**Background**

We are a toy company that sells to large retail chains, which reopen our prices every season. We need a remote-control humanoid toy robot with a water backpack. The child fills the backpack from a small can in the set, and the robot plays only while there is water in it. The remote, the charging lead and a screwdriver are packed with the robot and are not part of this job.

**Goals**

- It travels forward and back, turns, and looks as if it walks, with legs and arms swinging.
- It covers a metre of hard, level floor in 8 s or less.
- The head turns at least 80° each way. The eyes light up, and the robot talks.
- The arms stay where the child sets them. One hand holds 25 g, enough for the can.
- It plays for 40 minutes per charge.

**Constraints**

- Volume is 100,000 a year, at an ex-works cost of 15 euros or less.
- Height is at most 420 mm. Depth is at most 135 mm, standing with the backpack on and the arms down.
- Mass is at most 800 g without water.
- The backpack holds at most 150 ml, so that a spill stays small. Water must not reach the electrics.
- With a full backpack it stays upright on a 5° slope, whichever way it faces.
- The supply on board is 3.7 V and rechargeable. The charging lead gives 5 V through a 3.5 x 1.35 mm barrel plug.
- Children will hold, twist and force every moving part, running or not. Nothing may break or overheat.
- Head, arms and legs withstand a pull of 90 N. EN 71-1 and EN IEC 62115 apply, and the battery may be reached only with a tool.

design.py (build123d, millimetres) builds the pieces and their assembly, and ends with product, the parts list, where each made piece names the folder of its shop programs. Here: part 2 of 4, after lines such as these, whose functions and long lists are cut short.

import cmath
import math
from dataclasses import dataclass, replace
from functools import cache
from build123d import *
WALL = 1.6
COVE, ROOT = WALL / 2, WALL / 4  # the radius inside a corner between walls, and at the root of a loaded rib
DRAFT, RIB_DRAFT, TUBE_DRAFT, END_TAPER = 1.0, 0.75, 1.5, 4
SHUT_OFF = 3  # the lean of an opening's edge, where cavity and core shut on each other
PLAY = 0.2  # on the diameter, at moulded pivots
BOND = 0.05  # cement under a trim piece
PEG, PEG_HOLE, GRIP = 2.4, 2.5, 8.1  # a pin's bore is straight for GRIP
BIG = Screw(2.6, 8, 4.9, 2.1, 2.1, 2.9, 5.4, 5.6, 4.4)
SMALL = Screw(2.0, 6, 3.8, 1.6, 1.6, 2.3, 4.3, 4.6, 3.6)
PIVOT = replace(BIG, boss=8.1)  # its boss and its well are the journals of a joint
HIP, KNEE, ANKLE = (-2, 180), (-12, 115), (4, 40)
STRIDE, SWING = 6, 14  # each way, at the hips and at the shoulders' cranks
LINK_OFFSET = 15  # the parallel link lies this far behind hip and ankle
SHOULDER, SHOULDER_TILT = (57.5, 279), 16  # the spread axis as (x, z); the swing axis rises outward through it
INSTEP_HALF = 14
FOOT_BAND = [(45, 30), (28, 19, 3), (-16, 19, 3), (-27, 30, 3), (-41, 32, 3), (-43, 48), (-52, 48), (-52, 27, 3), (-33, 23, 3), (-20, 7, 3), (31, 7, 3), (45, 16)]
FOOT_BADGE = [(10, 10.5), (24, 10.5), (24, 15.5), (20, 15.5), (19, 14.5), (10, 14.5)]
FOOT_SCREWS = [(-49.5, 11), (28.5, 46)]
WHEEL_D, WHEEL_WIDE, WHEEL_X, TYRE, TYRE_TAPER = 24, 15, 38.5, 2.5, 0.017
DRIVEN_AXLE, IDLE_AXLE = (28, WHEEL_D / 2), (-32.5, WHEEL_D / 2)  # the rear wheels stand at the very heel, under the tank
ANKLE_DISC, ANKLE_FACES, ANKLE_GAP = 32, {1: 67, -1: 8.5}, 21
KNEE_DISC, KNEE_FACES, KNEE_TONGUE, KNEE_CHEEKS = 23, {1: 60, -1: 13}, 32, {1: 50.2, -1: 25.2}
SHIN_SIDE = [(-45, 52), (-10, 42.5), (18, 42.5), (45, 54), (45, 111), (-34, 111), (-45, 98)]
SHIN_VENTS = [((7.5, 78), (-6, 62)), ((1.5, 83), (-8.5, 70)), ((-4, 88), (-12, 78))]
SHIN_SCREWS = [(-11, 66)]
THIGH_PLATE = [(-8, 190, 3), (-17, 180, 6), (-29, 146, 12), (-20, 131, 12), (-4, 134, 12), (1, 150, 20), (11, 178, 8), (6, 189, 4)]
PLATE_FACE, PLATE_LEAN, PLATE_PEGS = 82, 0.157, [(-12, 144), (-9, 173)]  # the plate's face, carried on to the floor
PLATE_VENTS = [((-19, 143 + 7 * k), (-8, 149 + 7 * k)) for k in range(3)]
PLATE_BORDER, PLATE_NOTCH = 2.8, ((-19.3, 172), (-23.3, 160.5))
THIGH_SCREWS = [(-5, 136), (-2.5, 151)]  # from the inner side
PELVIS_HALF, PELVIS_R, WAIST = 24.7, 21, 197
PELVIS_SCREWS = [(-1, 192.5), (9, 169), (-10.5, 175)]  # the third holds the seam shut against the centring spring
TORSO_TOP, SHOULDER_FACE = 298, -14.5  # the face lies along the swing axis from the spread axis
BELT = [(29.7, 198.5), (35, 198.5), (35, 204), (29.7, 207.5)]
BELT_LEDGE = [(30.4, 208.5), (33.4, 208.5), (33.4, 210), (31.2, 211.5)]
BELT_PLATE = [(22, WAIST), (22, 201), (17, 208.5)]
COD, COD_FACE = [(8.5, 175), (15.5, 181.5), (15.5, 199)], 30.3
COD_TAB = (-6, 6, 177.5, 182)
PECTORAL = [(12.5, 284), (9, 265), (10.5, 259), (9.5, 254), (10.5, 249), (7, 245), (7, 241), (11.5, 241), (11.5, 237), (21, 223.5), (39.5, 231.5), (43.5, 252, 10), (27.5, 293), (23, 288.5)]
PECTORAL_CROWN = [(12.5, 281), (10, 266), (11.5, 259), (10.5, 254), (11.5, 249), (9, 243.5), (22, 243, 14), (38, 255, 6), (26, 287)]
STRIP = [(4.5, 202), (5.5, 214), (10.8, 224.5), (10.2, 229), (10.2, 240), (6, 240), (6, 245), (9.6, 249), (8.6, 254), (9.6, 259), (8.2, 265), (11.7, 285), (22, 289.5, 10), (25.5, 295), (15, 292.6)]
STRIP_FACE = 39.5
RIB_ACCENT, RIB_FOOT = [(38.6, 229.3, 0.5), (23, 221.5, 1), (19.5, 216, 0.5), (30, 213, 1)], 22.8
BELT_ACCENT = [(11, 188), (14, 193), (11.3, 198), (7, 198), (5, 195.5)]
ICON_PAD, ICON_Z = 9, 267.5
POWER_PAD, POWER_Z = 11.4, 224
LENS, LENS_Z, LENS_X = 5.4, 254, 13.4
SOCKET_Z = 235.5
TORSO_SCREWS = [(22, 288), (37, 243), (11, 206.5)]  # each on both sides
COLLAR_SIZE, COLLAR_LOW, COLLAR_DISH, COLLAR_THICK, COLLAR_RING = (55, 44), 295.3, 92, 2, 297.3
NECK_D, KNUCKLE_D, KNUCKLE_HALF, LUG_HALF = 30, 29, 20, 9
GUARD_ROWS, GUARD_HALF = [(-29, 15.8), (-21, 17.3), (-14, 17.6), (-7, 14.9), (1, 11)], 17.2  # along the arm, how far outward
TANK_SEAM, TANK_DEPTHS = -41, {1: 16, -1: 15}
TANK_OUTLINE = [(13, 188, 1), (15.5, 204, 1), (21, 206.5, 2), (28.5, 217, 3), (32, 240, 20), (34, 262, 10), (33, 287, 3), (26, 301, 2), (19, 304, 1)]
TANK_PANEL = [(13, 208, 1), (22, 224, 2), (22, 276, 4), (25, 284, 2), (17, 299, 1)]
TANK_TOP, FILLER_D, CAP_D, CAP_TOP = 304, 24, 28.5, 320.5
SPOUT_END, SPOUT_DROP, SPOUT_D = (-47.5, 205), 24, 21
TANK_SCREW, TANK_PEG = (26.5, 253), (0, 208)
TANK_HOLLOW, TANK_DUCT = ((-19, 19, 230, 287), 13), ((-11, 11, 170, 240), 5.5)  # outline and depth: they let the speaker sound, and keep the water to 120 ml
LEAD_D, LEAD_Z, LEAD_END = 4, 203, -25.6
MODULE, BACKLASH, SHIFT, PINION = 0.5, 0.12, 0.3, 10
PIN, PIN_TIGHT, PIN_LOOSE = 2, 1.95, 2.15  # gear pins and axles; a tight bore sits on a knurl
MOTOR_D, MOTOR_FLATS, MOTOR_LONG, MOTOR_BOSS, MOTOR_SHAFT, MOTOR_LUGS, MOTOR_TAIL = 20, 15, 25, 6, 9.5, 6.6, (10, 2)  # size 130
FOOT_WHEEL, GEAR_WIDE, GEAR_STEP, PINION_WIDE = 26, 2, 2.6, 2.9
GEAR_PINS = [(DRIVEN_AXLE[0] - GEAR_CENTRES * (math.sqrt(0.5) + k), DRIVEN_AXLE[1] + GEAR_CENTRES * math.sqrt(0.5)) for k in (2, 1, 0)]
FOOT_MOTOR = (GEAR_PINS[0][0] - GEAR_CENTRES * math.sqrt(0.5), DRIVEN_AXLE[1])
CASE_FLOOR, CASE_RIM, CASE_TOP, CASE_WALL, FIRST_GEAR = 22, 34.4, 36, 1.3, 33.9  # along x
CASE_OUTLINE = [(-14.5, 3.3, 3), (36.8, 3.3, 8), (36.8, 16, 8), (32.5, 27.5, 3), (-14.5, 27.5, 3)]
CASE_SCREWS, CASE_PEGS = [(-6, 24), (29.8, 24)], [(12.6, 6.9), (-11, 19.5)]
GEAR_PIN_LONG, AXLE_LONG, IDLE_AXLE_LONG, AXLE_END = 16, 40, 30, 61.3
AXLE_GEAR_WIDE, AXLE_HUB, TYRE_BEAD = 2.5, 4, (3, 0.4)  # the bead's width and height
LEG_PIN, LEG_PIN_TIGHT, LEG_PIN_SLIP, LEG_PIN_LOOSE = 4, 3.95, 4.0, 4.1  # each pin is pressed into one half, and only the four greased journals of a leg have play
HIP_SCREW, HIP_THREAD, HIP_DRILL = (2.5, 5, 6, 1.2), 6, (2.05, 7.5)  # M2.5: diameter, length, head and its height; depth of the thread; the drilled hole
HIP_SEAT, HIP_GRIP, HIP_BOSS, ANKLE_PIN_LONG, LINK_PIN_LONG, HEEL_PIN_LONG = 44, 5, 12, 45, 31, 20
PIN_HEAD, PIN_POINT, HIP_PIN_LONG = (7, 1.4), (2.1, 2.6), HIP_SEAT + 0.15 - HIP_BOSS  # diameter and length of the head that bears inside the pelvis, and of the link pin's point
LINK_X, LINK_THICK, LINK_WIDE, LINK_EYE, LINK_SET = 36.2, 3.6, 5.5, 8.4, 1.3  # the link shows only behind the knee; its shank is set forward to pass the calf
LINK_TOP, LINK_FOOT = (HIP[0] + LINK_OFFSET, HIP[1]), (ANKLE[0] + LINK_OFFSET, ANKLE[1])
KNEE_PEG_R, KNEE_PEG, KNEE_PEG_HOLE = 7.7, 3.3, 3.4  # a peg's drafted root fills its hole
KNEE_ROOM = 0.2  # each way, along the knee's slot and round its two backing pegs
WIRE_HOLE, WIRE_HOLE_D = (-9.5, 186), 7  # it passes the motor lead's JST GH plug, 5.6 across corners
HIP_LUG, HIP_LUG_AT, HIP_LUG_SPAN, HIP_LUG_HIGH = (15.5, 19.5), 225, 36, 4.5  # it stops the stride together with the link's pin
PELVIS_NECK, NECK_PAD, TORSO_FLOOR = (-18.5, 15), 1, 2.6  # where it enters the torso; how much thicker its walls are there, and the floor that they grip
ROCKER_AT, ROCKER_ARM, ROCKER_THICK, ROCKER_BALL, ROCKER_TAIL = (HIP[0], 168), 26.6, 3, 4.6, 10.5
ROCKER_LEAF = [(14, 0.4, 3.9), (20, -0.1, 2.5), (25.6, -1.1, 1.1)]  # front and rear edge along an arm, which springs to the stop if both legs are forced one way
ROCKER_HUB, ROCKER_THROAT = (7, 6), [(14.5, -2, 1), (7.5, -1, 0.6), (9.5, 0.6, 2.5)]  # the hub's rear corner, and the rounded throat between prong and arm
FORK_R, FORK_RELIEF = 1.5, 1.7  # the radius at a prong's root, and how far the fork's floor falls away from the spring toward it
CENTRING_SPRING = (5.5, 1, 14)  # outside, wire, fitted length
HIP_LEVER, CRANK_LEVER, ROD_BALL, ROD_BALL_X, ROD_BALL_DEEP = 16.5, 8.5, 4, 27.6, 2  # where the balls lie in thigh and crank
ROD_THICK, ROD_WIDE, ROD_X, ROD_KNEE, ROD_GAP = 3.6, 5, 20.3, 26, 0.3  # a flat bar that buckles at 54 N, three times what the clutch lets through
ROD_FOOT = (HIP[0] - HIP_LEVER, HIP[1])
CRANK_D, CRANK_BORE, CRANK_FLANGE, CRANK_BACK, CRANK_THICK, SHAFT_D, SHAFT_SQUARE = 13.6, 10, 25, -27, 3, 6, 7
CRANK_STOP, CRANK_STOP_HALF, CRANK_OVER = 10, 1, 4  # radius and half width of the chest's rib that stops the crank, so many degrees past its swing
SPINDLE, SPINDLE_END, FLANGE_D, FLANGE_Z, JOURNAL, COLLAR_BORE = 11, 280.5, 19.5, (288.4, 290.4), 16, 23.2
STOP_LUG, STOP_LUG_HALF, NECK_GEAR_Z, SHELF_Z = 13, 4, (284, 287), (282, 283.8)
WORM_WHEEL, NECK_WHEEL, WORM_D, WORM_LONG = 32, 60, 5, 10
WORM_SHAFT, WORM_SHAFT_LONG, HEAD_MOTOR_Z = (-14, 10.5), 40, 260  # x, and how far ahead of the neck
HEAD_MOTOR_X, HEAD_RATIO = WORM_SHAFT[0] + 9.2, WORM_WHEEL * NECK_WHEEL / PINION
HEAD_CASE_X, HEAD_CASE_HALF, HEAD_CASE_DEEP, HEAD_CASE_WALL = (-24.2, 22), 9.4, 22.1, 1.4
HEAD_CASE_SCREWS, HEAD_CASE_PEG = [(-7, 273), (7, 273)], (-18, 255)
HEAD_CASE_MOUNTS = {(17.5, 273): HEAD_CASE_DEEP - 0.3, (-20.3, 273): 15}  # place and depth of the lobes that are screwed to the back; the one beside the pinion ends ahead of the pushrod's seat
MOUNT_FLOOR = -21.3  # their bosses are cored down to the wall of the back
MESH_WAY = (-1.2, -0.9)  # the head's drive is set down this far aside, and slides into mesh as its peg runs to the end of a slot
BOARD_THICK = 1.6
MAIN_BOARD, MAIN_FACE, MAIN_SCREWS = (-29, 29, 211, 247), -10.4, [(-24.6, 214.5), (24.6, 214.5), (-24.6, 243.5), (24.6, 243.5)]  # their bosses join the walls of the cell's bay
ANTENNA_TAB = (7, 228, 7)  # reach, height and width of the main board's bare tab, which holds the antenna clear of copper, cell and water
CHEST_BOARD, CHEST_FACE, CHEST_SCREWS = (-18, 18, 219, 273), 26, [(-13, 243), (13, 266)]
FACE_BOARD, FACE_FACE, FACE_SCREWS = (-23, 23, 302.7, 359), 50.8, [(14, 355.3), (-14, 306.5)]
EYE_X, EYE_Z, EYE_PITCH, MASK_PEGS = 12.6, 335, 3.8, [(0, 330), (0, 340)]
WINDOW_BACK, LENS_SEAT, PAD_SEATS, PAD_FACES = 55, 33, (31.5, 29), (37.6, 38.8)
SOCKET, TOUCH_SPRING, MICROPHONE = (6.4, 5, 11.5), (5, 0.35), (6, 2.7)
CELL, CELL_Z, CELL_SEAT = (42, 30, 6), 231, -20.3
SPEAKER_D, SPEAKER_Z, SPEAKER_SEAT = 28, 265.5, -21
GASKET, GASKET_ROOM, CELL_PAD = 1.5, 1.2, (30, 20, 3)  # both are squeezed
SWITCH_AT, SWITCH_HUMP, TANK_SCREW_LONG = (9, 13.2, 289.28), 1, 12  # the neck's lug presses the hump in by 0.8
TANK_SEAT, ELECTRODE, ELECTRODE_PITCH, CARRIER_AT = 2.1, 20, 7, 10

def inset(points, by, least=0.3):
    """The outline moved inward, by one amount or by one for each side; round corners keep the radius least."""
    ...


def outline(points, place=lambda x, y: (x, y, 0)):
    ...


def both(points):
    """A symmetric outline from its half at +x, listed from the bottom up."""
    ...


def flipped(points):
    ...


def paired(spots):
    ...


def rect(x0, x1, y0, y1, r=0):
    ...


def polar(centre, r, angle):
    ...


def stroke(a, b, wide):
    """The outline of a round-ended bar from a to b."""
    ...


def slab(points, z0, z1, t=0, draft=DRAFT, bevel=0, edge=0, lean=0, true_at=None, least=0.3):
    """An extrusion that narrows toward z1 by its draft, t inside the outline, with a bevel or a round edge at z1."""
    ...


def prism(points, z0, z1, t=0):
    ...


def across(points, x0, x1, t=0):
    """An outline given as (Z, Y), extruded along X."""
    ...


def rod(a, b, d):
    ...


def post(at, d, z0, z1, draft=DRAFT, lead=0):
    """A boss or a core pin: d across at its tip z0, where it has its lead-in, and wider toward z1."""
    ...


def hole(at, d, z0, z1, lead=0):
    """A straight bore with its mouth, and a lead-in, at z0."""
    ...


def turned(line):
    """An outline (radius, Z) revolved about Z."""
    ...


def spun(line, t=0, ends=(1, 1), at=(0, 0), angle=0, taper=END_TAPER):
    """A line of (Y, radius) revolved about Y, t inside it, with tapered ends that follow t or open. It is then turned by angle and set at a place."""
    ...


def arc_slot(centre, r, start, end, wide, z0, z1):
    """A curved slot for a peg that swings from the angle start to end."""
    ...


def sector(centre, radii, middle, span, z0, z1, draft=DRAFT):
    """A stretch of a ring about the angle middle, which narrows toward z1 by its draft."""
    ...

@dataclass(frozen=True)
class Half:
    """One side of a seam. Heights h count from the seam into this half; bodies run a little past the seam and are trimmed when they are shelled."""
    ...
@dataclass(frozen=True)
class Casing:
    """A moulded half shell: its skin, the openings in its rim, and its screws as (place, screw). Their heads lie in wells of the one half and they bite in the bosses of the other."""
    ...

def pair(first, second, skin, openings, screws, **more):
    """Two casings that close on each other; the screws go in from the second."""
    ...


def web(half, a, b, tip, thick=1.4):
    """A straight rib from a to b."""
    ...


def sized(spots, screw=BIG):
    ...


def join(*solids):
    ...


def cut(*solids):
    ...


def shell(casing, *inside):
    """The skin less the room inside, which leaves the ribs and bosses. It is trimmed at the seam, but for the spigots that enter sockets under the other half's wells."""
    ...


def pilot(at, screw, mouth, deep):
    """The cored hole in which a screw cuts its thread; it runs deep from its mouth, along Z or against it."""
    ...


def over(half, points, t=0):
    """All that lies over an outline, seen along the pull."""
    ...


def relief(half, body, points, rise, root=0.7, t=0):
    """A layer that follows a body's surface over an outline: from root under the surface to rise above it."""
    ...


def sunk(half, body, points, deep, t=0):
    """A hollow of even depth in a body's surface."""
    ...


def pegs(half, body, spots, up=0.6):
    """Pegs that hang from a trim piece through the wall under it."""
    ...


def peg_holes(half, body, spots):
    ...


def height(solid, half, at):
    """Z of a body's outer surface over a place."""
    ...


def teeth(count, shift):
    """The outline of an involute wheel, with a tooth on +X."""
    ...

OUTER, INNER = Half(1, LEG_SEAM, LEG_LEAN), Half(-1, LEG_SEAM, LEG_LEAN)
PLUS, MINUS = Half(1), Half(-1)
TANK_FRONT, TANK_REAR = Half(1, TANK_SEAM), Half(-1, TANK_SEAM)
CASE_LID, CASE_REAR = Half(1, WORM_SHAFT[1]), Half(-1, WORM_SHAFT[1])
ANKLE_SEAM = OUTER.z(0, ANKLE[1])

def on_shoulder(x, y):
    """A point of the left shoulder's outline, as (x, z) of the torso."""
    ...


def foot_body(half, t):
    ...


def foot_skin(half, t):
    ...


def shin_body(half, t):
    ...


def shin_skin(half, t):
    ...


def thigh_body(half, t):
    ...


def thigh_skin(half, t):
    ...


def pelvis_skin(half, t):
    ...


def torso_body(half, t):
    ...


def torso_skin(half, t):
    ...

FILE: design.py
@cache
def guard_body(half, t):
    section = lambda out: [(-GUARD_HALF, 0), (-GUARD_HALF + 0.35, out - half.seam, 2.6), (0, out - half.seam + 0.8, 150), (GUARD_HALF - 0.35, out - half.seam, 2.6), (GUARD_HALF, 0)]
    return half.loft(GUARD_ROWS, section, t, 9)


def head_case_skin(half, t):
    (x0, x1), high, lobes = HEAD_CASE_X, HEAD_CASE_HALF, [*HEAD_CASE_SCREWS, *(HEAD_CASE_MOUNTS if half is CASE_REAR else ())]
    body = half.slab(rect(x0, x1, HEAD_MOTOR_Z - high, HEAD_MOTOR_Z + high, 2), HEAD_CASE_DEEP if half is CASE_REAR else 3.6, t, least=1 if t else 0.3)
    lumps = [half.slab(rect(x - 3.7, x + 3.7, HEAD_MOTOR_Z, y + 3.7, 3), HEAD_CASE_MOUNTS.get((x, y), 3.3 if half is CASE_LID else 8), t, past=1.5) for x, y in lobes]
    if half is CASE_LID:
        dome = half.slab(rect(x0 + 0.2, WORM_SHAFT[0] + 10.1, HEAD_MOTOR_Z - high + 0.4, HEAD_MOTOR_Z + high - 0.4, 2), 10.4, t, past=1.2, least=1 if t else 0.3)
        return half.coved(body, t, wall=HEAD_CASE_WALL).fuse(*lumps, half.coved(dome, t, wall=HEAD_CASE_WALL))
    bulkhead = half.rib(rect(HEAD_MOTOR_X - 1.3, HEAD_MOTOR_X - 0.15, HEAD_MOTOR_Z - 12, HEAD_MOTOR_Z + 12), MOTOR_BOSS / 2 + 0.08)
    return half.coved(body, t, [bulkhead], HEAD_CASE_WALL).fuse(*(half.coved(lump, t, wall=HEAD_CASE_WALL) for lump in lumps))


def spout(line, t=0):
    """A round body on the spout's axis; Y counts inward from the spout's end."""
    return spun(line, t, at=SPOUT_END, angle=SPOUT_DROP - 90).moved(Pos(0, 0, TANK_SEAM))


def tank_skin(half, t):
    r, deep = SPOUT_D / 2, TANK_DEPTHS[half.side]
    block = lambda points, high, **more: half.slab(both(points), high, t, least=1 if t == WALL else 0.3, **more)
    lumps = [spout([(0, r - 1), (2, r + 1), (8, r + 1), (8.5, r - 1), (32, r - 1)], t), spun([(290, 14.5), (TANK_TOP + 0.4, 15)], t).moved(Pos(0, 0, TANK_SEAM))]
    lumps = [lump - half.beyond(-1.2 - t) for lump in lumps]
    if half is TANK_FRONT:
        floors = [(size, half.z(deep - sunken - t)) for size, sunken in (TANK_HOLLOW, TANK_DUCT)]
        hollow, duct = (slab(rect(*size, 3), half.z(30), floor, -t, edge=COVE + t, true_at=floor) for size, floor in floors)
        return half.coved(block(TANK_OUTLINE, deep, bevel=2).cut(hollow), t).fuse(*lumps).cut(duct)
    return half.coved(block(TANK_OUTLINE, deep - 6, bevel=3), t).fuse(*lumps).fuse(half.coved(block(TANK_PANEL, deep, bevel=4.5, past=1.5), t))


# ---------------------------------------------------------------- feet and legs; the left ones are drawn, the right ones mirrored
def reach(half, x, y):
    """The half that counts without a lean from the seam at the height y, and how far the plane Z = x lies from there."""
    return Half(half.side, half.z(0, y)), half.side * (x - half.z(0, y))


def gap(half, points, x, y):
    """An opening in the rim that ends at the plane Z = x."""
    square, high = reach(half, x, y)
    return square.window(points, high)


def journal(at, mouth, end):
    """A leg pin's bearing: straight behind its mouth, and drafted beyond."""
    return hole(at, LEG_PIN_LOOSE, mouth, end, 0.5).fuse(post(at, LEG_PIN_LOOSE + 0.1, mouth + math.copysign(3.2, end - mouth), end))


def foot_openings(half):
    wheel_side = WHEEL_X + WHEEL_WIDE + 0.8 if half is OUTER else WHEEL_X - 0.8
    windows = [gap(half, rect(y - 9.6, y + 9.6, -3, 5), wheel_side, 0) for y, _ in (DRIVEN_AXLE, IDLE_AXLE)]
    return [*windows, gap(half, rect(-11, 23.5, 46, 53), LINK_X + LINK_THICK + 3.5 if half is OUTER else LINK_X - 1.5, 50)]


FOOT_OUTER, FOOT_INNER = pair(OUTER, INNER, foot_skin, foot_openings, sized(FOOT_SCREWS))


@cache
def make_foot_outer_left():
    wheel_end, motor_end = WHEEL_X + WHEEL_WIDE + 0.3, CASE_TOP + MOTOR_LONG + MOTOR_TAIL[1] + 0.15
    with BuildPart() as part:
        shell(FOOT_OUTER, OUTER.boss(ANKLE, 7.6, ANKLE_SEAM + 0.25), OUTER.tube(LINK_FOOT, 7.4, LEG_PIN_SLIP, LINK_X + LINK_THICK + 0.55),
              *(OUTER.tube(at, 5, PIN_LOOSE, wheel_end) for at in (DRIVEN_AXLE, IDLE_AXLE)), OUTER.tube(FOOT_MOTOR, 5.4, 3, motor_end))
        join(slab(rect(FOOT_MOTOR[0] + 11.6, FOOT_MOTOR[0] + 17.2, 8, 9.5), CASE_TOP + 0.05, 71.5, draft=-RIB_DRAFT))  # holds the gearcase on its pegs
        cut(journal(ANKLE, ANKLE_SEAM + INSTEP_HALF + 0.3, ANKLE_SEAM - 1))
        cut(sunk(OUTER, foot_body, FOOT_BAND, 0.4))
        cut(sunk(OUTER, foot_body, FOOT_BADGE, 0.65))
    return part.part


@cache
def make_foot_inner_left():
    with BuildPart() as part:
        shell(FOOT_INNER, INNER.boss(ANKLE, 7.6, ANKLE_SEAM - 0.25), INNER.tube(LINK_FOOT, 7.4, LEG_PIN_TIGHT, LINK_X - 0.2), INNER.tube(IDLE_AXLE, 5, PIN_LOOSE, WHEEL_X - 0.3),
              *(INNER.boss(at, 4.4, CASE_FLOOR) for at in CASE_PEGS))
        join(*(post(at, PEG, CASE_FLOOR + 3, CASE_FLOOR - 1, 0, 0.3) for at in CASE_PEGS))
        cut(journal(ANKLE, ANKLE_SEAM - INSTEP_HALF - 0.3, ANKLE_SEAM + 1))
        cut(sunk(INNER, foot_body, FOOT_BAND, 0.4))
    return part.part


def gearcase_skin(half, t):
    return half.coved(half.slab(CASE_OUTLINE, CASE_RIM - CASE_FLOOR, t), t, wall=CASE_WALL)


GEARCASE = Casing(Half(-1, CASE_RIM), gearcase_skin, wall=CASE_WALL)
GEAR_TOPS = [*(FIRST_GEAR - GEAR_STEP * k for k in range(3)), FIRST_GEAR - 2 * GEAR_STEP - GEAR_WIDE - 0.3]  # the motor's side of each wheel
PIN_FOOT = CASE_TOP - 0.1 - GEAR_PIN_LONG


@cache
def make_gearcase_left():
    half, floor = GEARCASE.half, CASE_FLOOR + CASE_WALL
    rests = [top - GEAR_WIDE - PINION_WIDE - 0.15 for top in GEAR_TOPS[:3]]
    with BuildPart() as part:
        shell(GEARCASE, *(half.boss(at, 3.95, z) for at, z in zip([*GEAR_PINS, DRIVEN_AXLE], [*rests, GEAR_TOPS[3] - AXLE_GEAR_WIDE - 0.2])),
              *(half.boss(at, 5, CASE_RIM + 0.1) for at in CASE_SCREWS), *(half.boss(at, 5, floor + 3.5) for at in CASE_PEGS))
        join(*(post(at, 4.4, PIN_FOOT - 1.1, CASE_FLOOR + 0.5) for at in GEAR_PINS))
        cut(*(hole(at, PIN + 0.02, z + 0.01, PIN_FOOT, 0.15) for at, z in zip(GEAR_PINS, rests)), hole(DRIVEN_AXLE, PIN_LOOSE, CASE_FLOOR - 0.01, floor + 2, 0.3))
        cut(*(pilot(at, SMALL, CASE_RIM, floor - CASE_RIM) for at in CASE_SCREWS), *(hole(at, PEG_HOLE, CASE_FLOOR - 0.01, floor + 2.1, 0.3) for at in CASE_PEGS))
    return part.part


def motor_section(at, play):
    """The outline of a motor's can, flats above and below."""
    r, flat = MOTOR_D / 2 + play, MOTOR_FLATS / 2 + play
    with BuildSketch() as can:
        with Locations(at):
            Circle(r)
            Rectangle(3 * r, 2 * flat, mode=Mode.INTERSECT)
    return can.sketch.face()


@cache
def make_gearcase_lid_left():
    stands = [*(top + 0.15 for top in GEAR_TOPS[:3]), GEAR_TOPS[3] + AXLE_HUB + 0.2]
    with BuildPart() as part:
        join(slab(CASE_OUTLINE, CASE_RIM, CASE_TOP))
        extrude(motor_section(FOOT_MOTOR, 1.15).moved(Pos(0, 0, CASE_TOP)), 3)  # socket for the motor
        extrude(motor_section(FOOT_MOTOR, 0.1).moved(Pos(0, 0, CASE_TOP)), 3, mode=Mode.SUBTRACT)
        join(*(post(at, 3.95, z, CASE_RIM + 0.5) for at, z in zip([*GEAR_PINS, DRIVEN_AXLE], stands)))
        join(*(post(at, 4.2, CASE_TOP + 1.1, CASE_TOP - 0.5) for at in GEAR_PINS[1:]))  # the motor shuts the first pin in
        cut(*(post(at, PIN + 0.03, CASE_TOP + 0.01, z - 0.01, RIB_DRAFT) for at, z in zip(GEAR_PINS, stands)), hole(DRIVEN_AXLE, PIN_LOOSE, stands[3] - 0.01, CASE_TOP + 1, 0.2))
        cut(hole(FOOT_MOTOR, MOTOR_BOSS + 0.15, CASE_TOP + 0.01, CASE_RIM - 1, 0.3), *(hole(at, SMALL.clear, CASE_TOP + 1, CASE_RIM - 1) for at in CASE_SCREWS))
    return part.part


def make_pinion():
    with BuildPart() as part:
        extrude(teeth(PINION, SHIFT), PINION_WIDE + 1.1)
        cut(hole((0, 0), PIN_TIGHT, -0.01, 5, 0.2))
    return part.part


def make_step_gear():
    with BuildPart() as part:
        extrude(teeth(FOOT_WHEEL, -SHIFT), GEAR_WIDE)
        extrude(teeth(PINION, SHIFT).moved(Pos(0, 0, GEAR_WIDE)), PINION_WIDE)
        cut(hole((0, 0), PIN_LOOSE, -0.01, 6, 0.2))
    return part.part


def make_axle_gear():
    with BuildPart() as part:
        extrude(teeth(FOOT_WHEEL, -SHIFT), AXLE_GEAR_WIDE)
        join(post((0, 0), 3.8, -AXLE_HUB, 0.5))
        cut(hole((0, 0), PIN_TIGHT, -AXLE_HUB - 0.01, 3, 0.2))
    return part.part


def tyre_seat(r, w):
    """As (radius, Z), from the top down: drafted both ways from the bead that keeps the tyre on."""
    half = [(r - TYRE_TAPER * w, w), (r, TYRE_BEAD[0] / 2), (r + TYRE_BEAD[1], TYRE_BEAD[0] / 2 - 1)]
    return [*half, *((x, -z) for x, z in half[::-1])]


def make_wheel():
    r, w = WHEEL_D / 2 - TYRE, WHEEL_WIDE / 2
    side = [(PIN_TIGHT / 2, w - 0.25), (PIN_TIGHT / 2 + 0.25, w), (2.4, w), (2.55, 0.9, COVE), (r - 1.8, 0.9, COVE), (r - 1.65, w)]
    rim = [(r - 0.5, w), *tyre_seat(r, w - 0.3), (r - 0.5, -w)]
    with BuildPart() as part:
        join(turned([*side, *rim, *((x, -z, *more) for x, z, *more in side[::-1])]))
    return part.part


def make_tyre():
    r, w, bore = WHEEL_D / 2, WHEEL_WIDE / 2 - 0.3, WHEEL_D / 2 - TYRE - 0.22
    with BuildPart() as part:
        join(turned([(r - 0.15, -w, 1), (r, 0), (r - 0.15, w, 1), *tyre_seat(bore, w)]))
    return part.part


def shin_openings(half):
    under = [(-46, 10), (46, 10), *((x, y + 3.3) for x, y in SHIN_SIDE[3::-1])]
    tongue = KNEE_TONGUE / 2 + 0.5
    openings = [gap(half, under, ANKLE_SEAM + half.side * ANKLE_GAP, ANKLE[1]), gap(half, [(-44, 30), (44, 30), (44, 57.5), (0, 57.5), (-20, 54.5), (-44, 54.5)], ANKLE_SEAM + half.side * (INSTEP_HALF + 0.7), ANKLE[1]),
                gap(half, [(KNEE[0] - tongue, KNEE[1] - tongue, tongue), (KNEE[0] + tongue, KNEE[1] - tongue, tongue), (KNEE[0] + tongue, 140), (KNEE[0] - tongue, 140)], KNEE_CHEEKS[half.side], KNEE[1])]
    return [*openings, gap(half, rect(3, 17.9, 106, 142), LINK_X + LINK_THICK + 1 if half is OUTER else LINK_X - 3, 120)]


SHIN_OUTER, SHIN_INNER = pair(OUTER, INNER, shin_skin, shin_openings, sized([KNEE, *SHIN_SCREWS]))
CAP_PEGS, KNEE_PEGS = [polar(ANKLE, 9, angle) for angle in (0, 180)], [polar(KNEE, KNEE_PEG_R, angle) for angle in range(0, 360, 90)]


def shin_inside(half):
    """The seat of the ankle's pin, and the pegs that lock the knee, on their ribs."""
    cheek = KNEE_CHEEKS[half.side]
    return (half.tube(ANKLE, 8, LEG_PIN_SLIP if half is OUTER else LEG_PIN_TIGHT, ANKLE_SEAM + half.side * (INSTEP_HALF + 0.5)),
            *(web(half, polar(KNEE, 8.9, angle), polar(KNEE, -8.9, angle), cheek + half.side * 0.05, 3.8) for angle in (0, 90)),
            *(post(at, KNEE_PEG, cheek - half.side * 2.3, cheek + half.side, DRAFT, 0.3) for at in KNEE_PEGS))


@cache
def make_shin_outer_left():
    with BuildPart() as part:
        shell(SHIN_OUTER, *shin_inside(OUTER))
        cut(*(sunk(OUTER, shin_body, stroke(*vent, 3), 0.6) for vent in SHIN_VENTS))
        cut(OUTER.ring_groove(KNEE, 14, KNEE_FACES[1]), *(hole(at, PEG_HOLE, ANKLE_FACES[1] + 1, ANKLE_FACES[1] - 3) for at in CAP_PEGS))
    return part.part


@cache
def make_shin_inner_left():
    with BuildPart() as part:
        shell(SHIN_INNER, *shin_inside(INNER))
        cut(INNER.ring_groove(KNEE, 14, KNEE_FACES[-1]), INNER.ring_groove(ANKLE, 20, ANKLE_FACES[-1]))
    return part.part


def ankle_cap_body(t):
    r = ANKLE_DISC / 2 - 1
    face = [(r, -1), (r - 0.3, 2, 0.6), (r - 3.5, 3.6), (r - 4.5, 3.6), (r - 4.8, 2.9), (r - 6, 2.9), (r - 6.5, 4.5, 0.6), (5.6, 4.5, 0.6), (5, 3), (3.2, 3), (2.4, 4.5, 1.5), (0, 4.5)]
    return turned([(0, -1), *face] if not t else [(0, -2), (r - t, -2), (r - 0.3 - t, 2 - 0.6 * t), (r - 3 - t, 2.9 - t), (0, 2.9 - t)])


def make_ankle_cap():
    with BuildPart() as part:
        join(ankle_cap_body(0))
        cut(ankle_cap_body(1.4), PLUS.beyond())
        cut(*(sector((0, 0), (ANKLE_DISC / 2 - 4, ANKLE_DISC / 2), angle, 36, 5, 2.4) for angle in range(0, 360, 90)))
        join(*(post((x - ANKLE[0], 0), PEG, -2.5, 2, 0, 0.3) for x, _ in CAP_PEGS))
    return part.part


def thigh_openings(half):
    wires = rod((KNEE[0] - 5, KNEE[1] - 10, half.z(0, 100)), (KNEE[0] - 8, KNEE[1] - 20, half.z(0, 100)), 5)
    return [wires, gap(half, rect(4, 26, 139, 167), LINK_X + LINK_THICK + 1 if half is OUTER else LINK_X - 3, 145)]


THIGH_OUTER, THIGH_INNER = pair(OUTER, INNER, thigh_skin, thigh_openings, sized(THIGH_SCREWS))


def knee_holes(face, end):
    """A round hole and the slot opposite it set the knee. The two other pegs have room, and back them up under a blow"""
    first, second, (x, y), fourth = KNEE_PEGS
    slot, way = stroke((x - KNEE_ROOM, y), (x + KNEE_ROOM, y), KNEE_PEG_HOLE), math.copysign(1, end - face)
    return [hole(first, KNEE_PEG_HOLE, face, end, 0.3), prism(slot, face, end), slab(slot, face, face + way * 0.4, -0.3, 45), *(hole(at, KNEE_PEG_HOLE + 2 * KNEE_ROOM, face, end, 0.3) for at in (second, fourth))]


@cache
def make_thigh_outer_left():
    y, z, r = *LINK_TOP, LINK_EYE / 2 + 0.3
    guides = [OUTER.rib(rect(*sides, z - 4, z + 4), LINK_X + 1, 0.5) for sides in ((y - r - 1.7, y - r - 0.2), (y + r, y + r + 5))]  # they hold the link's eye in line with its pin
    with BuildPart() as part:
        shell(THIGH_OUTER, OUTER.boss(HIP, 7.6, OUTER.z(0.25, HIP[1])), *guides)
        cut(journal(HIP, HIP_SEAT + 0.01, 30), hole(KNEE, BIG.boss + 0.5, KNEE_CHEEKS[1] + 0.01, 45, 0.3), *knee_holes(KNEE_CHEEKS[1] + 0.01, 45))
        cut(*peg_holes(OUTER, thigh_body, PLATE_PEGS))
    return part.part


@cache
def make_thigh_inner_left():
    face, ball, (inner, outer), swept = PELVIS_HALF + 0.4, ROCKER_BALL / 2 + 0.05, HIP_LUG, HIP_LUG_SPAN + 2 * STRIDE
    socket = rect(ROCKER_AT[0] - ball, ROCKER_AT[0] + ball, ROCKER_AT[1] - 2.4, ROCKER_AT[1] + 2.4, 0.4)
    stop_pads = [sector(HIP, (inner - 1.7, outer + 1.7), HIP_LUG_AT - 1, swept + 20, face + 0.8, face + HIP_LUG_HIGH + 1.9), INNER.rib(rect(LINK_TOP[0] - 4.5, LINK_TOP[0] + 4.5, HIP[1] - 7, HIP[1] + 7, 2), face + 3)]
    with BuildPart() as part:
        shell(THIGH_INNER, INNER.boss(HIP, 7.6, INNER.z(0.25, HIP[1])), INNER.boss(ROD_FOOT, ROD_BALL + 3, face + 5), INNER.rib(rect(ROCKER_AT[0] - 4, ROCKER_AT[0] + 4, ROCKER_AT[1] - 4, ROCKER_AT[1] + 4, 1), face + 3), *stop_pads)
        cut(journal(HIP, face - 0.01, 40), hole(ROD_FOOT, ROD_BALL + PLAY, face - 0.01, face + 6, 0.8), hole(WIRE_HOLE, WIRE_HOLE_D, face - 1, face + 3))
        cut(arc_slot(HIP, LINK_OFFSET, -STRIDE, STRIDE, LEG_PIN + 0.1, face - 1, face + 4), sector(HIP, (inner - 0.3, outer + 0.3), HIP_LUG_AT, swept + 0.2, face - 0.9, face + HIP_LUG_HIGH + 0.4))  # their ends stop the stride
        cut(prism(socket, face - 1, face + 4), slab(socket, face - 0.1, face + 0.6, -0.6, 45))
        cut(hole(KNEE, PIVOT.boss + 0.4, KNEE_CHEEKS[-1] - 0.01, 30, 0.3), *knee_holes(KNEE_CHEEKS[-1] - 0.01, 30))
    return part.part


def plate_body(t):
    body = slab(THIGH_PLATE, PLATE_FACE - 13 - t, PLATE_FACE - t, t, 6, max(1.2 - 0.6 * t, 0.2), lean=PLATE_LEAN, true_at=PLATE_FACE - 4)
    return body.cut(slab(stroke(*PLATE_NOTCH, 3), PLATE_FACE - 2.5 - t, PLATE_FACE + 1, -t, -6, lean=PLATE_LEAN))

@cache
def make_thigh_plate_left():
    with BuildPart() as part:
        join(plate_body(0))
        cut(plate_body(1.6))
        cut(thigh_body(OUTER, -BOND))
        join(*(post(at, PEG, height(thigh_body(OUTER, 0), OUTER, at) - 3, PLATE_FACE - PLATE_LEAN * at[1] - 1, 0, 0.3) for at in PLATE_PEGS))
        cut(hole(HIP, HIP_SCREW[2] + 0.3, 60, 50), *(slab(stroke(*vent, 1.8), PLATE_FACE - 0.5, PLATE_FACE + 1, draft=-DRAFT, lean=PLATE_LEAN) for vent in PLATE_VENTS))
        outer, inner = (slab(THIGH_PLATE, PLATE_FACE - deep, PLATE_FACE + deep, PLATE_BORDER + wide, draft, lean=PLATE_LEAN) for deep, wide, draft in ((0.4, 0, -DRAFT), (0.6, 0.7, DRAFT)))
        cut(outer.cut(inner))
    return part.part


def make_leg_link():
    long = math.dist(LINK_TOP, LINK_FOOT)
    with BuildPart() as part:
        join(slab(rect(0, long, -LINK_SET - LINK_WIDE / 2, LINK_WIDE / 2 - LINK_SET), 0, LINK_THICK - 0.3))
        join(*(post((x, 0), LINK_EYE, LINK_THICK, 0, DRAFT) for x in (0, long)))
        cut(*(hole((x, 0), LEG_PIN_LOOSE, -0.01, LINK_THICK + 1, 0.8) for x in (0, long)))
    return part.part


def make_pin(d, long):
    with BuildPart() as part:
        Cylinder(d / 2, long, align=(Align.CENTER, Align.CENTER, Align.MIN))
        chamfer(part.edges().filter_by(GeomType.CIRCLE), d / 10)
    return part.part


def make_axle():
    return make_pin(PIN, AXLE_LONG)


def make_idle_axle():
    return make_pin(PIN, IDLE_AXLE_LONG)


def headed_line(long, point):
    """As (radius, Z): a leg pin that is pressed through the pelvis from within, until its head stops on the boss at Z = 0."""
    r, head, high = LEG_PIN / 2, PIN_HEAD[0] / 2, PIN_HEAD[1]
    return [(0, -high), (head - 0.3, -high), (head, 0.3 - high), (head, 0), (r + 0.2, 0), (r, 0.2), (r, long - point[1]), (point[0] / 2, long), (0, long)]


LINK_PIN_LINE, HIP_PIN_LINE = headed_line(LINK_PIN_LONG, PIN_POINT), headed_line(HIP_PIN_LONG, (LEG_PIN - 0.5, 0.4))


def make_link_pin():
    with BuildPart() as part:
        join(turned(LINK_PIN_LINE))
    return part.part


def make_hip_pin():
    """Its tapped end stands just proud of the thigh's seat, so that the screw leaves the leg free."""
    thread, drill, end, floor = HIP_SCREW[0] / 2, HIP_DRILL[0] / 2, HIP_PIN_LONG, HIP_PIN_LONG - HIP_DRILL[1]
    with BuildPart() as part:
        join(turned(HIP_PIN_LINE))
        cut(turned([(0, end + 1), (thread, end + 1), (thread, end - HIP_THREAD), (drill, end - HIP_THREAD), (drill, floor + 0.6 * drill), (0, floor)]))
    return part.part


# ---------------------------------------------------------------- pelvis
def pelvis_openings(half):
    return [half.notch(rect(-40, 40, WAIST + TORSO_FLOOR + 2.3, WAIST + 15), 40, SHUT_OFF)]


PELVIS_LEFT, PELVIS_RIGHT = pair(PLUS, MINUS, pelvis_skin, pelvis_openings, sized(PELVIS_SCREWS))
SPRING_AT = (ROCKER_AT[0] - ROCKER_TAIL, ROCKER_AT[1])


def waist_jaw(half, wall, way, ledge):
    """It stiffens the pelvis's neck, and holds the torso's floor between a ledge and a lip"""
    lip, reach = TORSO_FLOOR + 0.45, NECK_PAD + 2.2
    line = [(-0.8, -1.2), (reach, -3.6), (reach, ledge), (NECK_PAD, ledge), (NECK_PAD, lip), (reach, lip), (reach, lip + 1.75), (-0.8, lip + 1.75)]
    return half.slab([(wall + way * out, WAIST + up) for out, up in line], 20, draft=RIB_DRAFT, past=0)


def pelvis_half(casing):
    half, (y, z), slot = casing.half, ROCKER_AT, ROCKER_THICK / 2 + 0.48
    side, wall = half.z(PELVIS_HALF + 0.01), half.z(PELVIS_HALF - WALL - COVE)
    shelves = [half.rib(rect(y - 14.5, y + 4, *sorted((z + way * slot, z + way * (slot + 2.4)))), half.z(-1)) for way in (1, -1)]
    upper, lower, _ = PELVIS_SCREWS
    braces = [*(web(half, a, b, half.z(HIP_BOSS + 0.5)) for a, b in ((HIP, upper), (LINK_TOP, upper), (LINK_TOP, lower), (HIP, LINK_TOP))), web(half, LINK_TOP, polar(LINK_TOP, 8, 0), half.z(HIP_BOSS + 0.8), 4),
              *(web(half, at, polar(at, 22, angle), half.z(2)) for at, angle in ((upper, 0), (lower, 0), (lower, 270)))]
    with BuildPart() as part:
        shell(casing, *(half.boss(at, 7.2, half.z(HIP_BOSS), TUBE_DRAFT) for at in (HIP, LINK_TOP)), *shelves, *braces)
        join(waist_jaw(half, PELVIS_NECK[0], -1, -0.5), waist_jaw(half, PELVIS_NECK[1], 1, -0.1))
        join(sector(HIP, HIP_LUG, HIP_LUG_AT, HIP_LUG_SPAN, half.z(PELVIS_HALF - 0.5), half.z(PELVIS_HALF + 0.4 + HIP_LUG_HIGH)))
        for at in (HIP, LINK_TOP):
            cut(hole(at, LEG_PIN_TIGHT, side, half.z(PELVIS_HALF - HIP_GRIP)), post(at, LEG_PIN_TIGHT, half.z(PELVIS_HALF - HIP_GRIP), half.z(HIP_BOSS - 1), 0.6), post(at, LEG_PIN_TIGHT, half.z(HIP_BOSS + 0.4), half.z(HIP_BOSS - 0.1), 45))
        cut(hole(WIRE_HOLE, WIRE_HOLE_D, side, wall))
        cut(arc_slot(HIP, HIP_LEVER, 180 - STRIDE - 1, 180 + STRIDE + 1, ROD_BALL + 0.2, wall, side), prism(rect(y - 4.8, y + 4.8, z - slot + 0.36, z + slot - 0.36), half.z(PELVIS_HALF - 3), side))
        cut(rod((y, z - 5, 0), (y, z + 5, 0), LEG_PIN_LOOSE), post(SPRING_AT, CENTRING_SPRING[0] + 0.3, half.z(CENTRING_SPRING[2] / 2), half.z(-1)))
    return part.part


def make_pelvis_left():
    return pelvis_half(PELVIS_LEFT)


def make_pelvis_right():
    return pelvis_half(PELVIS_RIGHT)


def make_rocker():
    inner, t = CENTRING_SPRING[2] / 2, ROCKER_THICK / 2
    floor, tip = 2.9 - ROCKER_TAIL, -ROCKER_TAIL - 2.4
    prong = [(0, floor, 4), (inner, floor + FORK_RELIEF, FORK_R), (inner, tip), (inner + 2.4, tip, 1)]
    plan = both([*prong, *ROCKER_THROAT, *((x, front) for x, front, _ in ROCKER_LEAF), *((x, rear) for x, _, rear in ROCKER_LEAF[::-1]), ROCKER_HUB])
    with BuildPart() as part:
        with Locations((ROCKER_ARM, 0), (-ROCKER_ARM, 0)):
            Sphere(ROCKER_BALL / 2)
        Box(80, 40, ROCKER_THICK, mode=Mode.INTERSECT)
        join(prism(plan, -t, t))
        join(turned([(0, -4.4), (1.7, -4.4), (2, -4.1), (2, 4.1), (1.7, 4.4), (0, 4.4)]))
    return part.part


ROD_TOP = (on_shoulder(CRANK_BACK + ROD_BALL_DEEP, 0)[0], CRANK_LEVER, on_shoulder(CRANK_BACK + ROD_BALL_DEEP, 0)[1])
ROD_LOW = (ROD_BALL_X, *ROD_FOOT)
ROD_LONG, ROD_SLOPE = math.dist(ROD_TOP[1:], ROD_LOW[1:]), math.degrees(math.atan2(ROD_TOP[2] - ROD_LOW[2], ROD_TOP[1] - ROD_LOW[1]))


@cache
def make_pushrod_left():
    """Its head lies along the crank's flange. The tails of the two rods face each other, and keep both lower balls in their sockets."""
    tilt = math.degrees(math.atan(math.tan(math.radians(SHOULDER_TILT)) * math.sin(math.radians(ROD_SLOPE))))
    head = lambda along, up: polar(polar((ROD_TOP[0], ROD_LONG), along, tilt), up, tilt + 90)
    near, r, inner, outer, tail = -ROD_BALL_DEEP - ROD_GAP, ROD_THICK / 2, ROD_X - ROD_WIDE / 2, ROD_X + ROD_WIDE / 2, ROD_GAP / 2
    plan = [(tail, -r, 0.8), (outer, -r, 0.8), (outer, ROD_KNEE, 20), (*head(near, -10.6), 8), (*head(near, r), 0.8), (*head(near - ROD_WIDE, r), 0.8), (*head(near - ROD_WIDE, -9.4), 8),
            (inner, ROD_KNEE + 0.5, 20), (inner, r, 1), (tail + 3, r, 1), (tail + 3, 6.5, 0.8), (tail, 6.5, 0.8)]
    neck = r - 0.2
    with BuildPart() as part:
        join(slab(plan, 0, r, bevel=0.5), slab(plan, 0, -r, bevel=0.5))
        for at, angle, long, end in (((ROD_BALL_X, 0), 0, ROD_BALL_X - ROD_X, 1.7), (head(0, 0), tilt, ROD_WIDE, CRANK_THICK - ROD_BALL_DEEP - 0.1)):
            with BuildSketch(Pos(*at) * Rot(0, 0, angle)) as stud:
                Circle(ROD_BALL / 2)
                Rectangle(long, 2 * neck, align=(Align.MAX, Align.CENTER))
                split(bisect_by=Plane.ZX)
                split(bisect_by=Plane.YZ.offset(end), keep=Keep.BOTTOM)
            revolve(axis=Axis((*at, 0), (*polar((0, 0), 1, angle), 0)))
    return part.part


# ---------------------------------------------------------------- torso
def along_swing(side, x0, x1, y0, y1):
    """A rectangle in the shoulder's axes, as an outline of the torso."""
    return [(side * x, y) for x, y in (on_shoulder(*p[:2]) for p in rect(x0, x1, y0, y1))]


def floor_edge(half):
    return abs(PELVIS_NECK[0 if half is PLUS else 1]) + NECK_PAD + 0.1


def torso_openings(half):
    floor = half.window(rect(-PELVIS_HALF - 0.25, PELVIS_HALF + 0.25, WAIST - 2, WAIST + WALL + 1.4), floor_edge(half))
    return [floor, half.window(rect(-18, 18, 170, WAIST - 0.3), PELVIS_R - HIP[0] + 0.2)] if half is PLUS else [floor]


BACK, CHEST = pair(PLUS, MINUS, torso_skin, torso_openings, sized(paired(TORSO_SCREWS)))[::-1]
ICON = rect(-ICON_PAD / 2, ICON_PAD / 2, -ICON_PAD / 2, ICON_PAD / 2, 1)
HEXAGON = [(*polar((0, 0), POWER_PAD / 2, 60 * k), 0.6) for k in range(6)]
LENSES = [(x, LENS_Z) for x in (-LENS_X, 0, LENS_X)]
STRIP_PEGS, RIB_PEG, BELT_PEGS = [(0, 279), (0, 209)], (28, 218.5), [(-8, 192.5), (8, 192.5)]
SOCKET_HOLE = rect(-SOCKET[0] / 2 - 0.2, SOCKET[0] / 2 + 0.2, SOCKET_Z - SOCKET[1] / 2 - 0.2, SOCKET_Z + SOCKET[1] / 2 + 0.2)


def raised(points, y):
    return [(p[0], p[1] + y, *p[2:]) for p in points]


def torso_floor(half):
    """The thick floor that the pelvis grips."""
    return half.rib(rect(-PELVIS_HALF, PELVIS_HALF, WAIST + 1, WAIST + TORSO_FLOOR + 0.3), half.z(floor_edge(half) + 0.1))


def torso_ribs(half):
    """What both halves have: the bearings of the neck and of the cranks, which are tied to the flanks against a pull on the arm."""
    tip = half.z(-1)
    return [half.rib(rect(-15, 15, FLANGE_Z[1] + 0.3, COLLAR_LOW - COLLAR_THICK + 0.7), tip), half.rib(rect(-8.5, 8.5, SHELF_Z[0] + 0.2, SHELF_Z[1] - 0.1), tip),
            *(half.rib(along_swing(side, CRANK_BACK + CRANK_THICK + 0.35, CRANK_BACK + CRANK_THICK + 1.7, -12, 12), tip) for side in (1, -1)),
            *(half.rib(along_swing(side, CRANK_BACK + CRANK_THICK + 1, SHOULDER_FACE, y - 0.65, y + 0.65), tip) for side in (1, -1) for y in (9, -9))]


def seam_bores():
    """For the neck's journal, the tank's lead and the two cranks."""
    cranks = [rod(*((side * x, y, 0) for x, y in (on_shoulder(CRANK_BACK + 2, 0), on_shoulder(SHOULDER_FACE + 2, 0))), CRANK_D + 0.3) for side in (1, -1)]
    return [rod((0, FLANGE_Z[1], 0), (0, 300, 0), JOURNAL + 0.3), rod((-28, LEAD_Z, 0), (-38, LEAD_Z, 0), LEAD_D), *cranks]


def torso_bores(half):
    """The belt's ends, then the bores that lie on the seam."""
    join(*(half.slab(side(belt), 12, bevel=bevel, past=0) for belt, bevel in ((BELT, 1), (BELT_LEDGE, 0.4)) for side in (list, flipped)))
    cut(*seam_bores(), rod((0, SHELF_Z[0] - 1, 0), (0, SHELF_Z[1] + 1, 0), SPINDLE + 0.3))


def pad_holes(z0, z1):
    return [prism(raised(ICON, ICON_Z), z0, z1, -0.15), prism(raised(HEXAGON, POWER_Z), z0, z1, -0.15)]


def make_chest():
    seats = [PLUS.rib(inset(raised(points, y), -1.6), z) for points, y, z in zip((ICON, HEXAGON), (ICON_Z, POWER_Z), PAD_SEATS)]
    stop = PLUS.rib(rect(-14.5, 14.5, FLANGE_Z[0], FLANGE_Z[1] + 0.8), STOP_LUG_HALF + 0.05)
    keepers = [PLUS.rib(along_swing(side, CRANK_BACK - 1.7, CRANK_BACK - 0.35, -6, 6), 6.5) for side in (1, -1)]
    crank_stops = [PLUS.rib(along_swing(side, CRANK_BACK - 1, CRANK_BACK + CRANK_THICK + 1, -CRANK_STOP_HALF, CRANK_STOP_HALF), CRANK_STOP) for side in (1, -1)]
    with BuildPart() as part:
        shell(CHEST, torso_floor(PLUS), stop, *keepers, *crank_stops, *seats, *(PLUS.boss(at, 8.4, LENS_SEAT) for at in LENSES), *(PLUS.boss(at, SMALL.boss, CHEST_FACE) for at in CHEST_SCREWS))
        join(*(relief(PLUS, torso_body, points, 0.7) for points in (PECTORAL, flipped(PECTORAL))), slab(rect(*COD_TAB), COD_FACE - 0.5, COD_FACE + 0.7, bevel=0.5))
        join(*(relief(PLUS, torso_body, points, 1.3, 0.4) for points in (PECTORAL_CROWN, flipped(PECTORAL_CROWN))))
        join(*(relief(PLUS, torso_body, points, 0.8) for points in (side([(5.3, WAIST + 2.2), (16, WAIST + 2.2), (16, WAIST + 0.4), *raised(BELT_PLATE, 0.4), (5.6, BELT_PLATE[-1][1] + 0.4)]) for side in (list, flipped))))
        torso_bores(PLUS)
        cut(rod((0, FLANGE_Z[0] - 1, 0), (0, FLANGE_Z[1] + 0.15, 0), FLANGE_D + 0.6))
        cut(*pad_holes(28, 45), *(hole(at, LENS + 0.1, LENS_SEAT - 0.01, 45, 0.3) for at in LENSES), prism(SOCKET_HOLE, 28, 45))
        cut(*peg_holes(PLUS, torso_body, [*STRIP_PEGS, *paired([RIB_PEG])]), *(hole(at, PEG_HOLE, COD_FACE + 1, COD_FACE - 3) for at in BELT_PEGS))
        cut(*(pilot(at, SMALL, CHEST_FACE, 6.2) for at in CHEST_SCREWS))
    return part.part


def rod_seat(side):
    """A box of ribs in which a pushrod's head lies: the tall wall keeps its ball in the crank's flange, and the low one backs it while the crank snaps on"""
    wall, floor, half = CRANK_BACK - ROD_WIDE - 2 * ROD_GAP, -CRANK_LEVER - ROD_THICK / 2 - 0.6, 5.5
    return [MINUS.rib(along_swing(side, wall - 1.4, wall, -half, half), 3 - CRANK_LEVER, 0.4), MINUS.rib(along_swing(side, wall + 2.6, wall + 4, -half, half), floor),
            *(MINUS.rib(along_swing(side, wall - 0.7, wall + 3.3, y - 0.6, y + 0.6), floor - 0.3) for y in (half - 1, 1 - half))]


def make_back():
    back, case = MAIN_FACE - BOARD_THICK, CASE_REAR.z(HEAD_CASE_DEEP)
    bay = rect(-CELL[0] / 2 - 0.7, CELL[0] / 2 + 0.7, CELL_Z - CELL[1] / 2 - 0.7, CELL_Z + CELL[1] / 2 + 0.7)
    bay_walls = MINUS.rib(inset(bay, -1.2), CELL_SEAT + 3).cut(slab(bay, CELL_SEAT, 0, draft=-DRAFT), slab(inset(bay, 2), -30, 0, draft=-DRAFT))
    ring = MINUS.boss((0, SPEAKER_Z), SPEAKER_D + 2.8, SPEAKER_SEAT + 2).cut(post((0, SPEAKER_Z), SPEAKER_D + 0.2, SPEAKER_SEAT, 0), post((0, SPEAKER_Z), SPEAKER_D - 4, -30, 0))
    switch_seat = MINUS.rib(rect(SWITCH_AT[0] + 0.5, SWITCH_AT[0] + 4.5, FLANGE_Z[0], FLANGE_Z[1] + 0.8), -SWITCH_AT[1] - 2.53)
    slot = stroke(HEAD_CASE_PEG, (HEAD_CASE_PEG[0] + MESH_WAY[0], HEAD_CASE_PEG[1]), PEG_HOLE)
    peg_seat = MINUS.rib(inset(slot, -1.25), case).cut(slab(slot, case + 0.1, case - GRIP, draft=RIB_DRAFT, true_at=case - 3))
    mounts = {at: CASE_REAR.z(deep) for at, deep in HEAD_CASE_MOUNTS.items()}
    tall = max(mounts, key=mounts.get)
    tie = web(MINUS, tall, polar(tall, 3.6, 180 - SHOULDER_TILT), mounts[tall] - 1.6)  # it braces the taller boss on the pushrod's seat
    tank_stands = [post(at, BIG.well - 0.4, TANK_FRONT.z(TANK_SEAT), -22.4, RIB_DRAFT, 0.4) for at in paired([TANK_SCREW])]
    with BuildPart() as part:
        shell(BACK, torso_floor(MINUS), bay_walls, ring, switch_seat, *rod_seat(1), *rod_seat(-1), *(MINUS.boss(at, SMALL.boss, back) for at in MAIN_SCREWS), *(MINUS.boss(at, SMALL.boss, z) for at, z in mounts.items()), tie, peg_seat)
        join(*tank_stands)
        torso_bores(MINUS)
        cut(*(prism(stroke((3.4 * k, SPEAKER_Z - long), (3.4 * k, SPEAKER_Z + long), 1.8), -20, -30) for k in range(-3, 4) for long in [math.sqrt(10.6 ** 2 - (3.4 * k) ** 2)]))  # the speaker's grille
        cut(*(pilot(at, SMALL, back, -6.5) for at in MAIN_SCREWS), *(pilot(at, SMALL, z, MOUNT_FLOOR - z) for at, z in mounts.items()), *(pilot(at, BIG, TANK_FRONT.z(TANK_SEAT), 15) for at in paired([TANK_SCREW])), hole(TANK_PEG, 4.2, -30, -19))
    return part.part


def strip_blocks(t):
    """The medallion, the socket's block and the frame of the power pad."""
    medallion = [(*polar((0, LENS_Z), 8.6, 22.5 + 45 * k), 1) for k in range(8)]
    shapes = ((medallion, STRIP_FACE), (rect(-9.6, 9.6, 231.2, 239.7, 0.6), STRIP_FACE), (inset(raised(HEXAGON, POWER_Z), -3.4), STRIP_FACE - 1.3))
    return [slab(points, 30 - t, face - t, t, 2, max(1 - t, 0.2), true_at=34) for points, face in shapes]


def make_chest_strip():
    rays = [slab(stroke(*(polar((0, LENS_Z), r, angle) for r in (4.6, 6.3)), 0.8), STRIP_FACE - 0.4, STRIP_FACE + 1, draft=-DRAFT) for angle in (70, 110, 250, 290)]
    with BuildPart() as part:
        join(torso_body(PLUS, -1.6) & over(PLUS, both(STRIP)))
        join(*strip_blocks(0))
        cut(torso_body(PLUS, -BOND))
        cut(*strip_blocks(1.5)[1:])
        cut(sunk(PLUS, torso_body, rect(-6, 6, 280.5, 285), -1.1), sunk(PLUS, torso_body, rect(-3.5, 3.5, 203, 205.5), -1.1))
        join(*pegs(PLUS, torso_body, STRIP_PEGS))
        cut(*pad_holes(28, 45), hole((0, LENS_Z), LENS + 0.1, 30, 45), post((0, LENS_Z), 9.5, STRIP_FACE - 0.6, 45, 25), hole((0, SOCKET_Z), 4.2, 45, 36), *rays)
    return part.part


@cache
def make_rib_accent_left():
    with BuildPart() as part:
        join(relief(PLUS, torso_body, RIB_ACCENT, 1.7, -BOND))
        cut(PLUS.beyond(RIB_FOOT))  # blunts its outer edge
        join(*pegs(PLUS, torso_body, [RIB_PEG], 0.7))
    return part.part


def make_belt_accent():
    with BuildPart() as part:
        join(slab(both(BELT_ACCENT), COD_FACE, COD_FACE + 1.6, bevel=0.6))
        join(*(post(at, PEG, COD_FACE - 3, COD_FACE + 0.5, 0, 0.3) for at in BELT_PEGS))
    return part.part


def touch_pad(points, high):
    """A cap with a flange, which stands on Z = 0 behind its seat."""
    with BuildPart() as part:
        join(slab(points, -0.5, high, bevel=0.4, true_at=0), prism(points, -1.3, 0, -1.3))
        cut(slab(points, -2, high - 1.2, 1.3, true_at=0))
    return part.part


def make_icon_pad():
    return touch_pad(ICON, PAD_FACES[0] - PAD_SEATS[0])


def make_power_pad():
    return touch_pad(HEXAGON, PAD_FACES[1] - PAD_SEATS[1])


def make_lens():
    r, high = LENS / 2, STRIP_FACE + 0.3 - LENS_SEAT
    with BuildPart() as part:
        join(turned([(1.5, -1), (r + 0.9, -1), (r + 0.9, 0), (r, 0), (r - 0.06, high, 2), (0, high), (0, high - 1.6), (1.42, high - 1.6, 0.8)]))
    return part.part


def collar_face(drop):
    """A cylinder along Y whose lowest line lies drop under the collar's face."""
    return rod((0, -40, COLLAR_LOW + COLLAR_DISH), (0, 40, COLLAR_LOW + COLLAR_DISH), 2 * (COLLAR_DISH + drop))


def make_collar():
    """Its hollow face is the cam that lifts the head over the shoulders."""
    w, d = COLLAR_SIZE[0] / 2, COLLAR_SIZE[1] / 2
    with BuildPart() as part:
        join(prism(both([(w - 9, -d, 22), (w, -8, 14), (w, 8, 14), (w - 9, d, 22)]), 290, 305) & collar_face(COLLAR_THICK))
        cut(collar_face(0))
        join(post((0, 0), NECK_D + 1.4, COLLAR_RING, 290, DRAFT, 0.4) & collar_face(COLLAR_THICK - 0.5))
        cut(post((0, 0), COLLAR_BORE, COLLAR_RING + 0.01, 290, DRAFT, -0.3))
        cut(slab(rect(-STOP_LUG_HALF - 1.2, STOP_LUG_HALF + 1.2, 5, STOP_LUG + 0.5, 1), COLLAR_RING + 0.01, 290))  # lets the neck's lug through
    return part.part


def make_cell_pad():
    with BuildPart() as part:
        Box(*CELL_PAD, align=(Align.CENTER, Align.CENTER, Align.MIN))
    return part.part


def board_outline(size, tab=None):
    points = rect(*size, 1.5)
    if tab:
        x, low, high = size[0], tab[1] - tab[2] / 2, tab[1] + tab[2] / 2
        points += [(x, high, 1), (x - tab[0], high, 1.5), (x - tab[0], low, 1.5), (x, low, 1)]
    return points


def board(size, screws, holes=(), tab=None):
    """A bare board about the middle of its rectangle, underside on Z = 0."""
    x, y = (size[0] + size[1]) / 2, (size[2] + size[3]) / 2
    with BuildPart() as part:
        with BuildSketch():
            add(Face(outline(board_outline(size, tab), lambda a, b: (a - x, b - y, 0))))
            for spots, d in ((screws, 2.2), (holes, PEG_HOLE)):
                for a, b in spots:
                    with Locations((a - x, b - y)):
                        Circle(d / 2, mode=Mode.SUBTRACT)
        extrude(amount=BOARD_THICK)
    return part.part


def on_board(size, face):
    return Pos((size[0] + size[1]) / 2, (size[2] + size[3]) / 2, face - BOARD_THICK)


def make_main_board():
    return board(MAIN_BOARD, MAIN_SCREWS, tab=ANTENNA_TAB)


def make_chest_board():
    return board(CHEST_BOARD, CHEST_SCREWS)


def make_face_board():
    return board(FACE_BOARD, FACE_SCREWS, MASK_PEGS)


# ---------------------------------------------------------------- head drive
def head_case_openings(half):
    shaft = rod((WORM_SHAFT[0], HEAD_MOTOR_Z - 12, half.seam), (WORM_SHAFT[0], NECK_GEAR_Z[1], half.seam), PIN_LOOSE)
    terminals = half.window(rect(HEAD_CASE_X[1] - 3, HEAD_CASE_X[1] + 3, HEAD_MOTOR_Z - 5.3, HEAD_MOTOR_Z + 5.3), half.seam + 8)
    return [shaft, terminals] if half is CASE_REAR else [shaft]


HEAD_CASE, HEAD_CASE_LID = pair(CASE_REAR, CASE_LID, head_case_skin, head_case_openings, sized(HEAD_CASE_SCREWS, SMALL), wall=HEAD_CASE_WALL)
TOWER = (HEAD_MOTOR_Z + HEAD_CASE_HALF - 1, NECK_GEAR_Z[0] - 1.5)


def tower(half):
    """The worm shaft's upper bearing."""
    x = WORM_SHAFT[0]
    join(rod((x, TOWER[0], half.seam), (x, TOWER[1], half.seam), 4.8).cut(half.beyond(), head_case_openings(half)[0]))


def make_head_gearcase():
    r, floor = MOTOR_BOSS / 2 + 0.08, CASE_REAR.z(HEAD_CASE_DEEP)
    with BuildPart() as part:
        shell(HEAD_CASE)
        tower(CASE_REAR)
        cut(across([(-r, HEAD_MOTOR_Z - r, r), (10, HEAD_MOTOR_Z - r - 0.15), (10, HEAD_MOTOR_Z + r + 0.15), (-r, HEAD_MOTOR_Z + r, r)], HEAD_MOTOR_X - 2, HEAD_MOTOR_X + 1))
        join(post(HEAD_CASE_PEG, PEG, floor - 3, floor + 0.5, 0, 0.3))
        for at, deep in HEAD_CASE_MOUNTS.items():
            cut(hole(at, SMALL.clear, CASE_REAR.z(deep + 1), CASE_REAR.z(deep - 3)), post(at, SMALL.well, CASE_REAR.z(deep - HEAD_CASE_WALL), CASE_REAR.z(-1), RIB_DRAFT))
    return part.part


def make_head_gearcase_lid():
    with BuildPart() as part:
        shell(HEAD_CASE_LID)
        tower(CASE_LID)
        join(*(slab(rect(x, x + 1.2, HEAD_MOTOR_Z - 5, HEAD_MOTOR_Z + 5), MOTOR_D / 2 + 0.03, CASE_LID.z(2.8), draft=-DRAFT) for x in (0, 12)))  # hold the motor down
    return part.part


def make_worm_wheel():
    hub = HEAD_CASE_HALF - HEAD_CASE_WALL - 0.65
    with BuildPart() as part:
        extrude(teeth(WORM_WHEEL, 0), 1.25, both=True)
        join(post((0, 0), 4.6, hub, 0, DRAFT), post((0, 0), 4.6, -hub, 0, DRAFT))
        cut(hole((0, 0), PIN_TIGHT, hub + 0.01, -hub - 1, 0.2))
    return part.part


def make_worm_shaft():
    return make_pin(PIN, WORM_SHAFT_LONG)
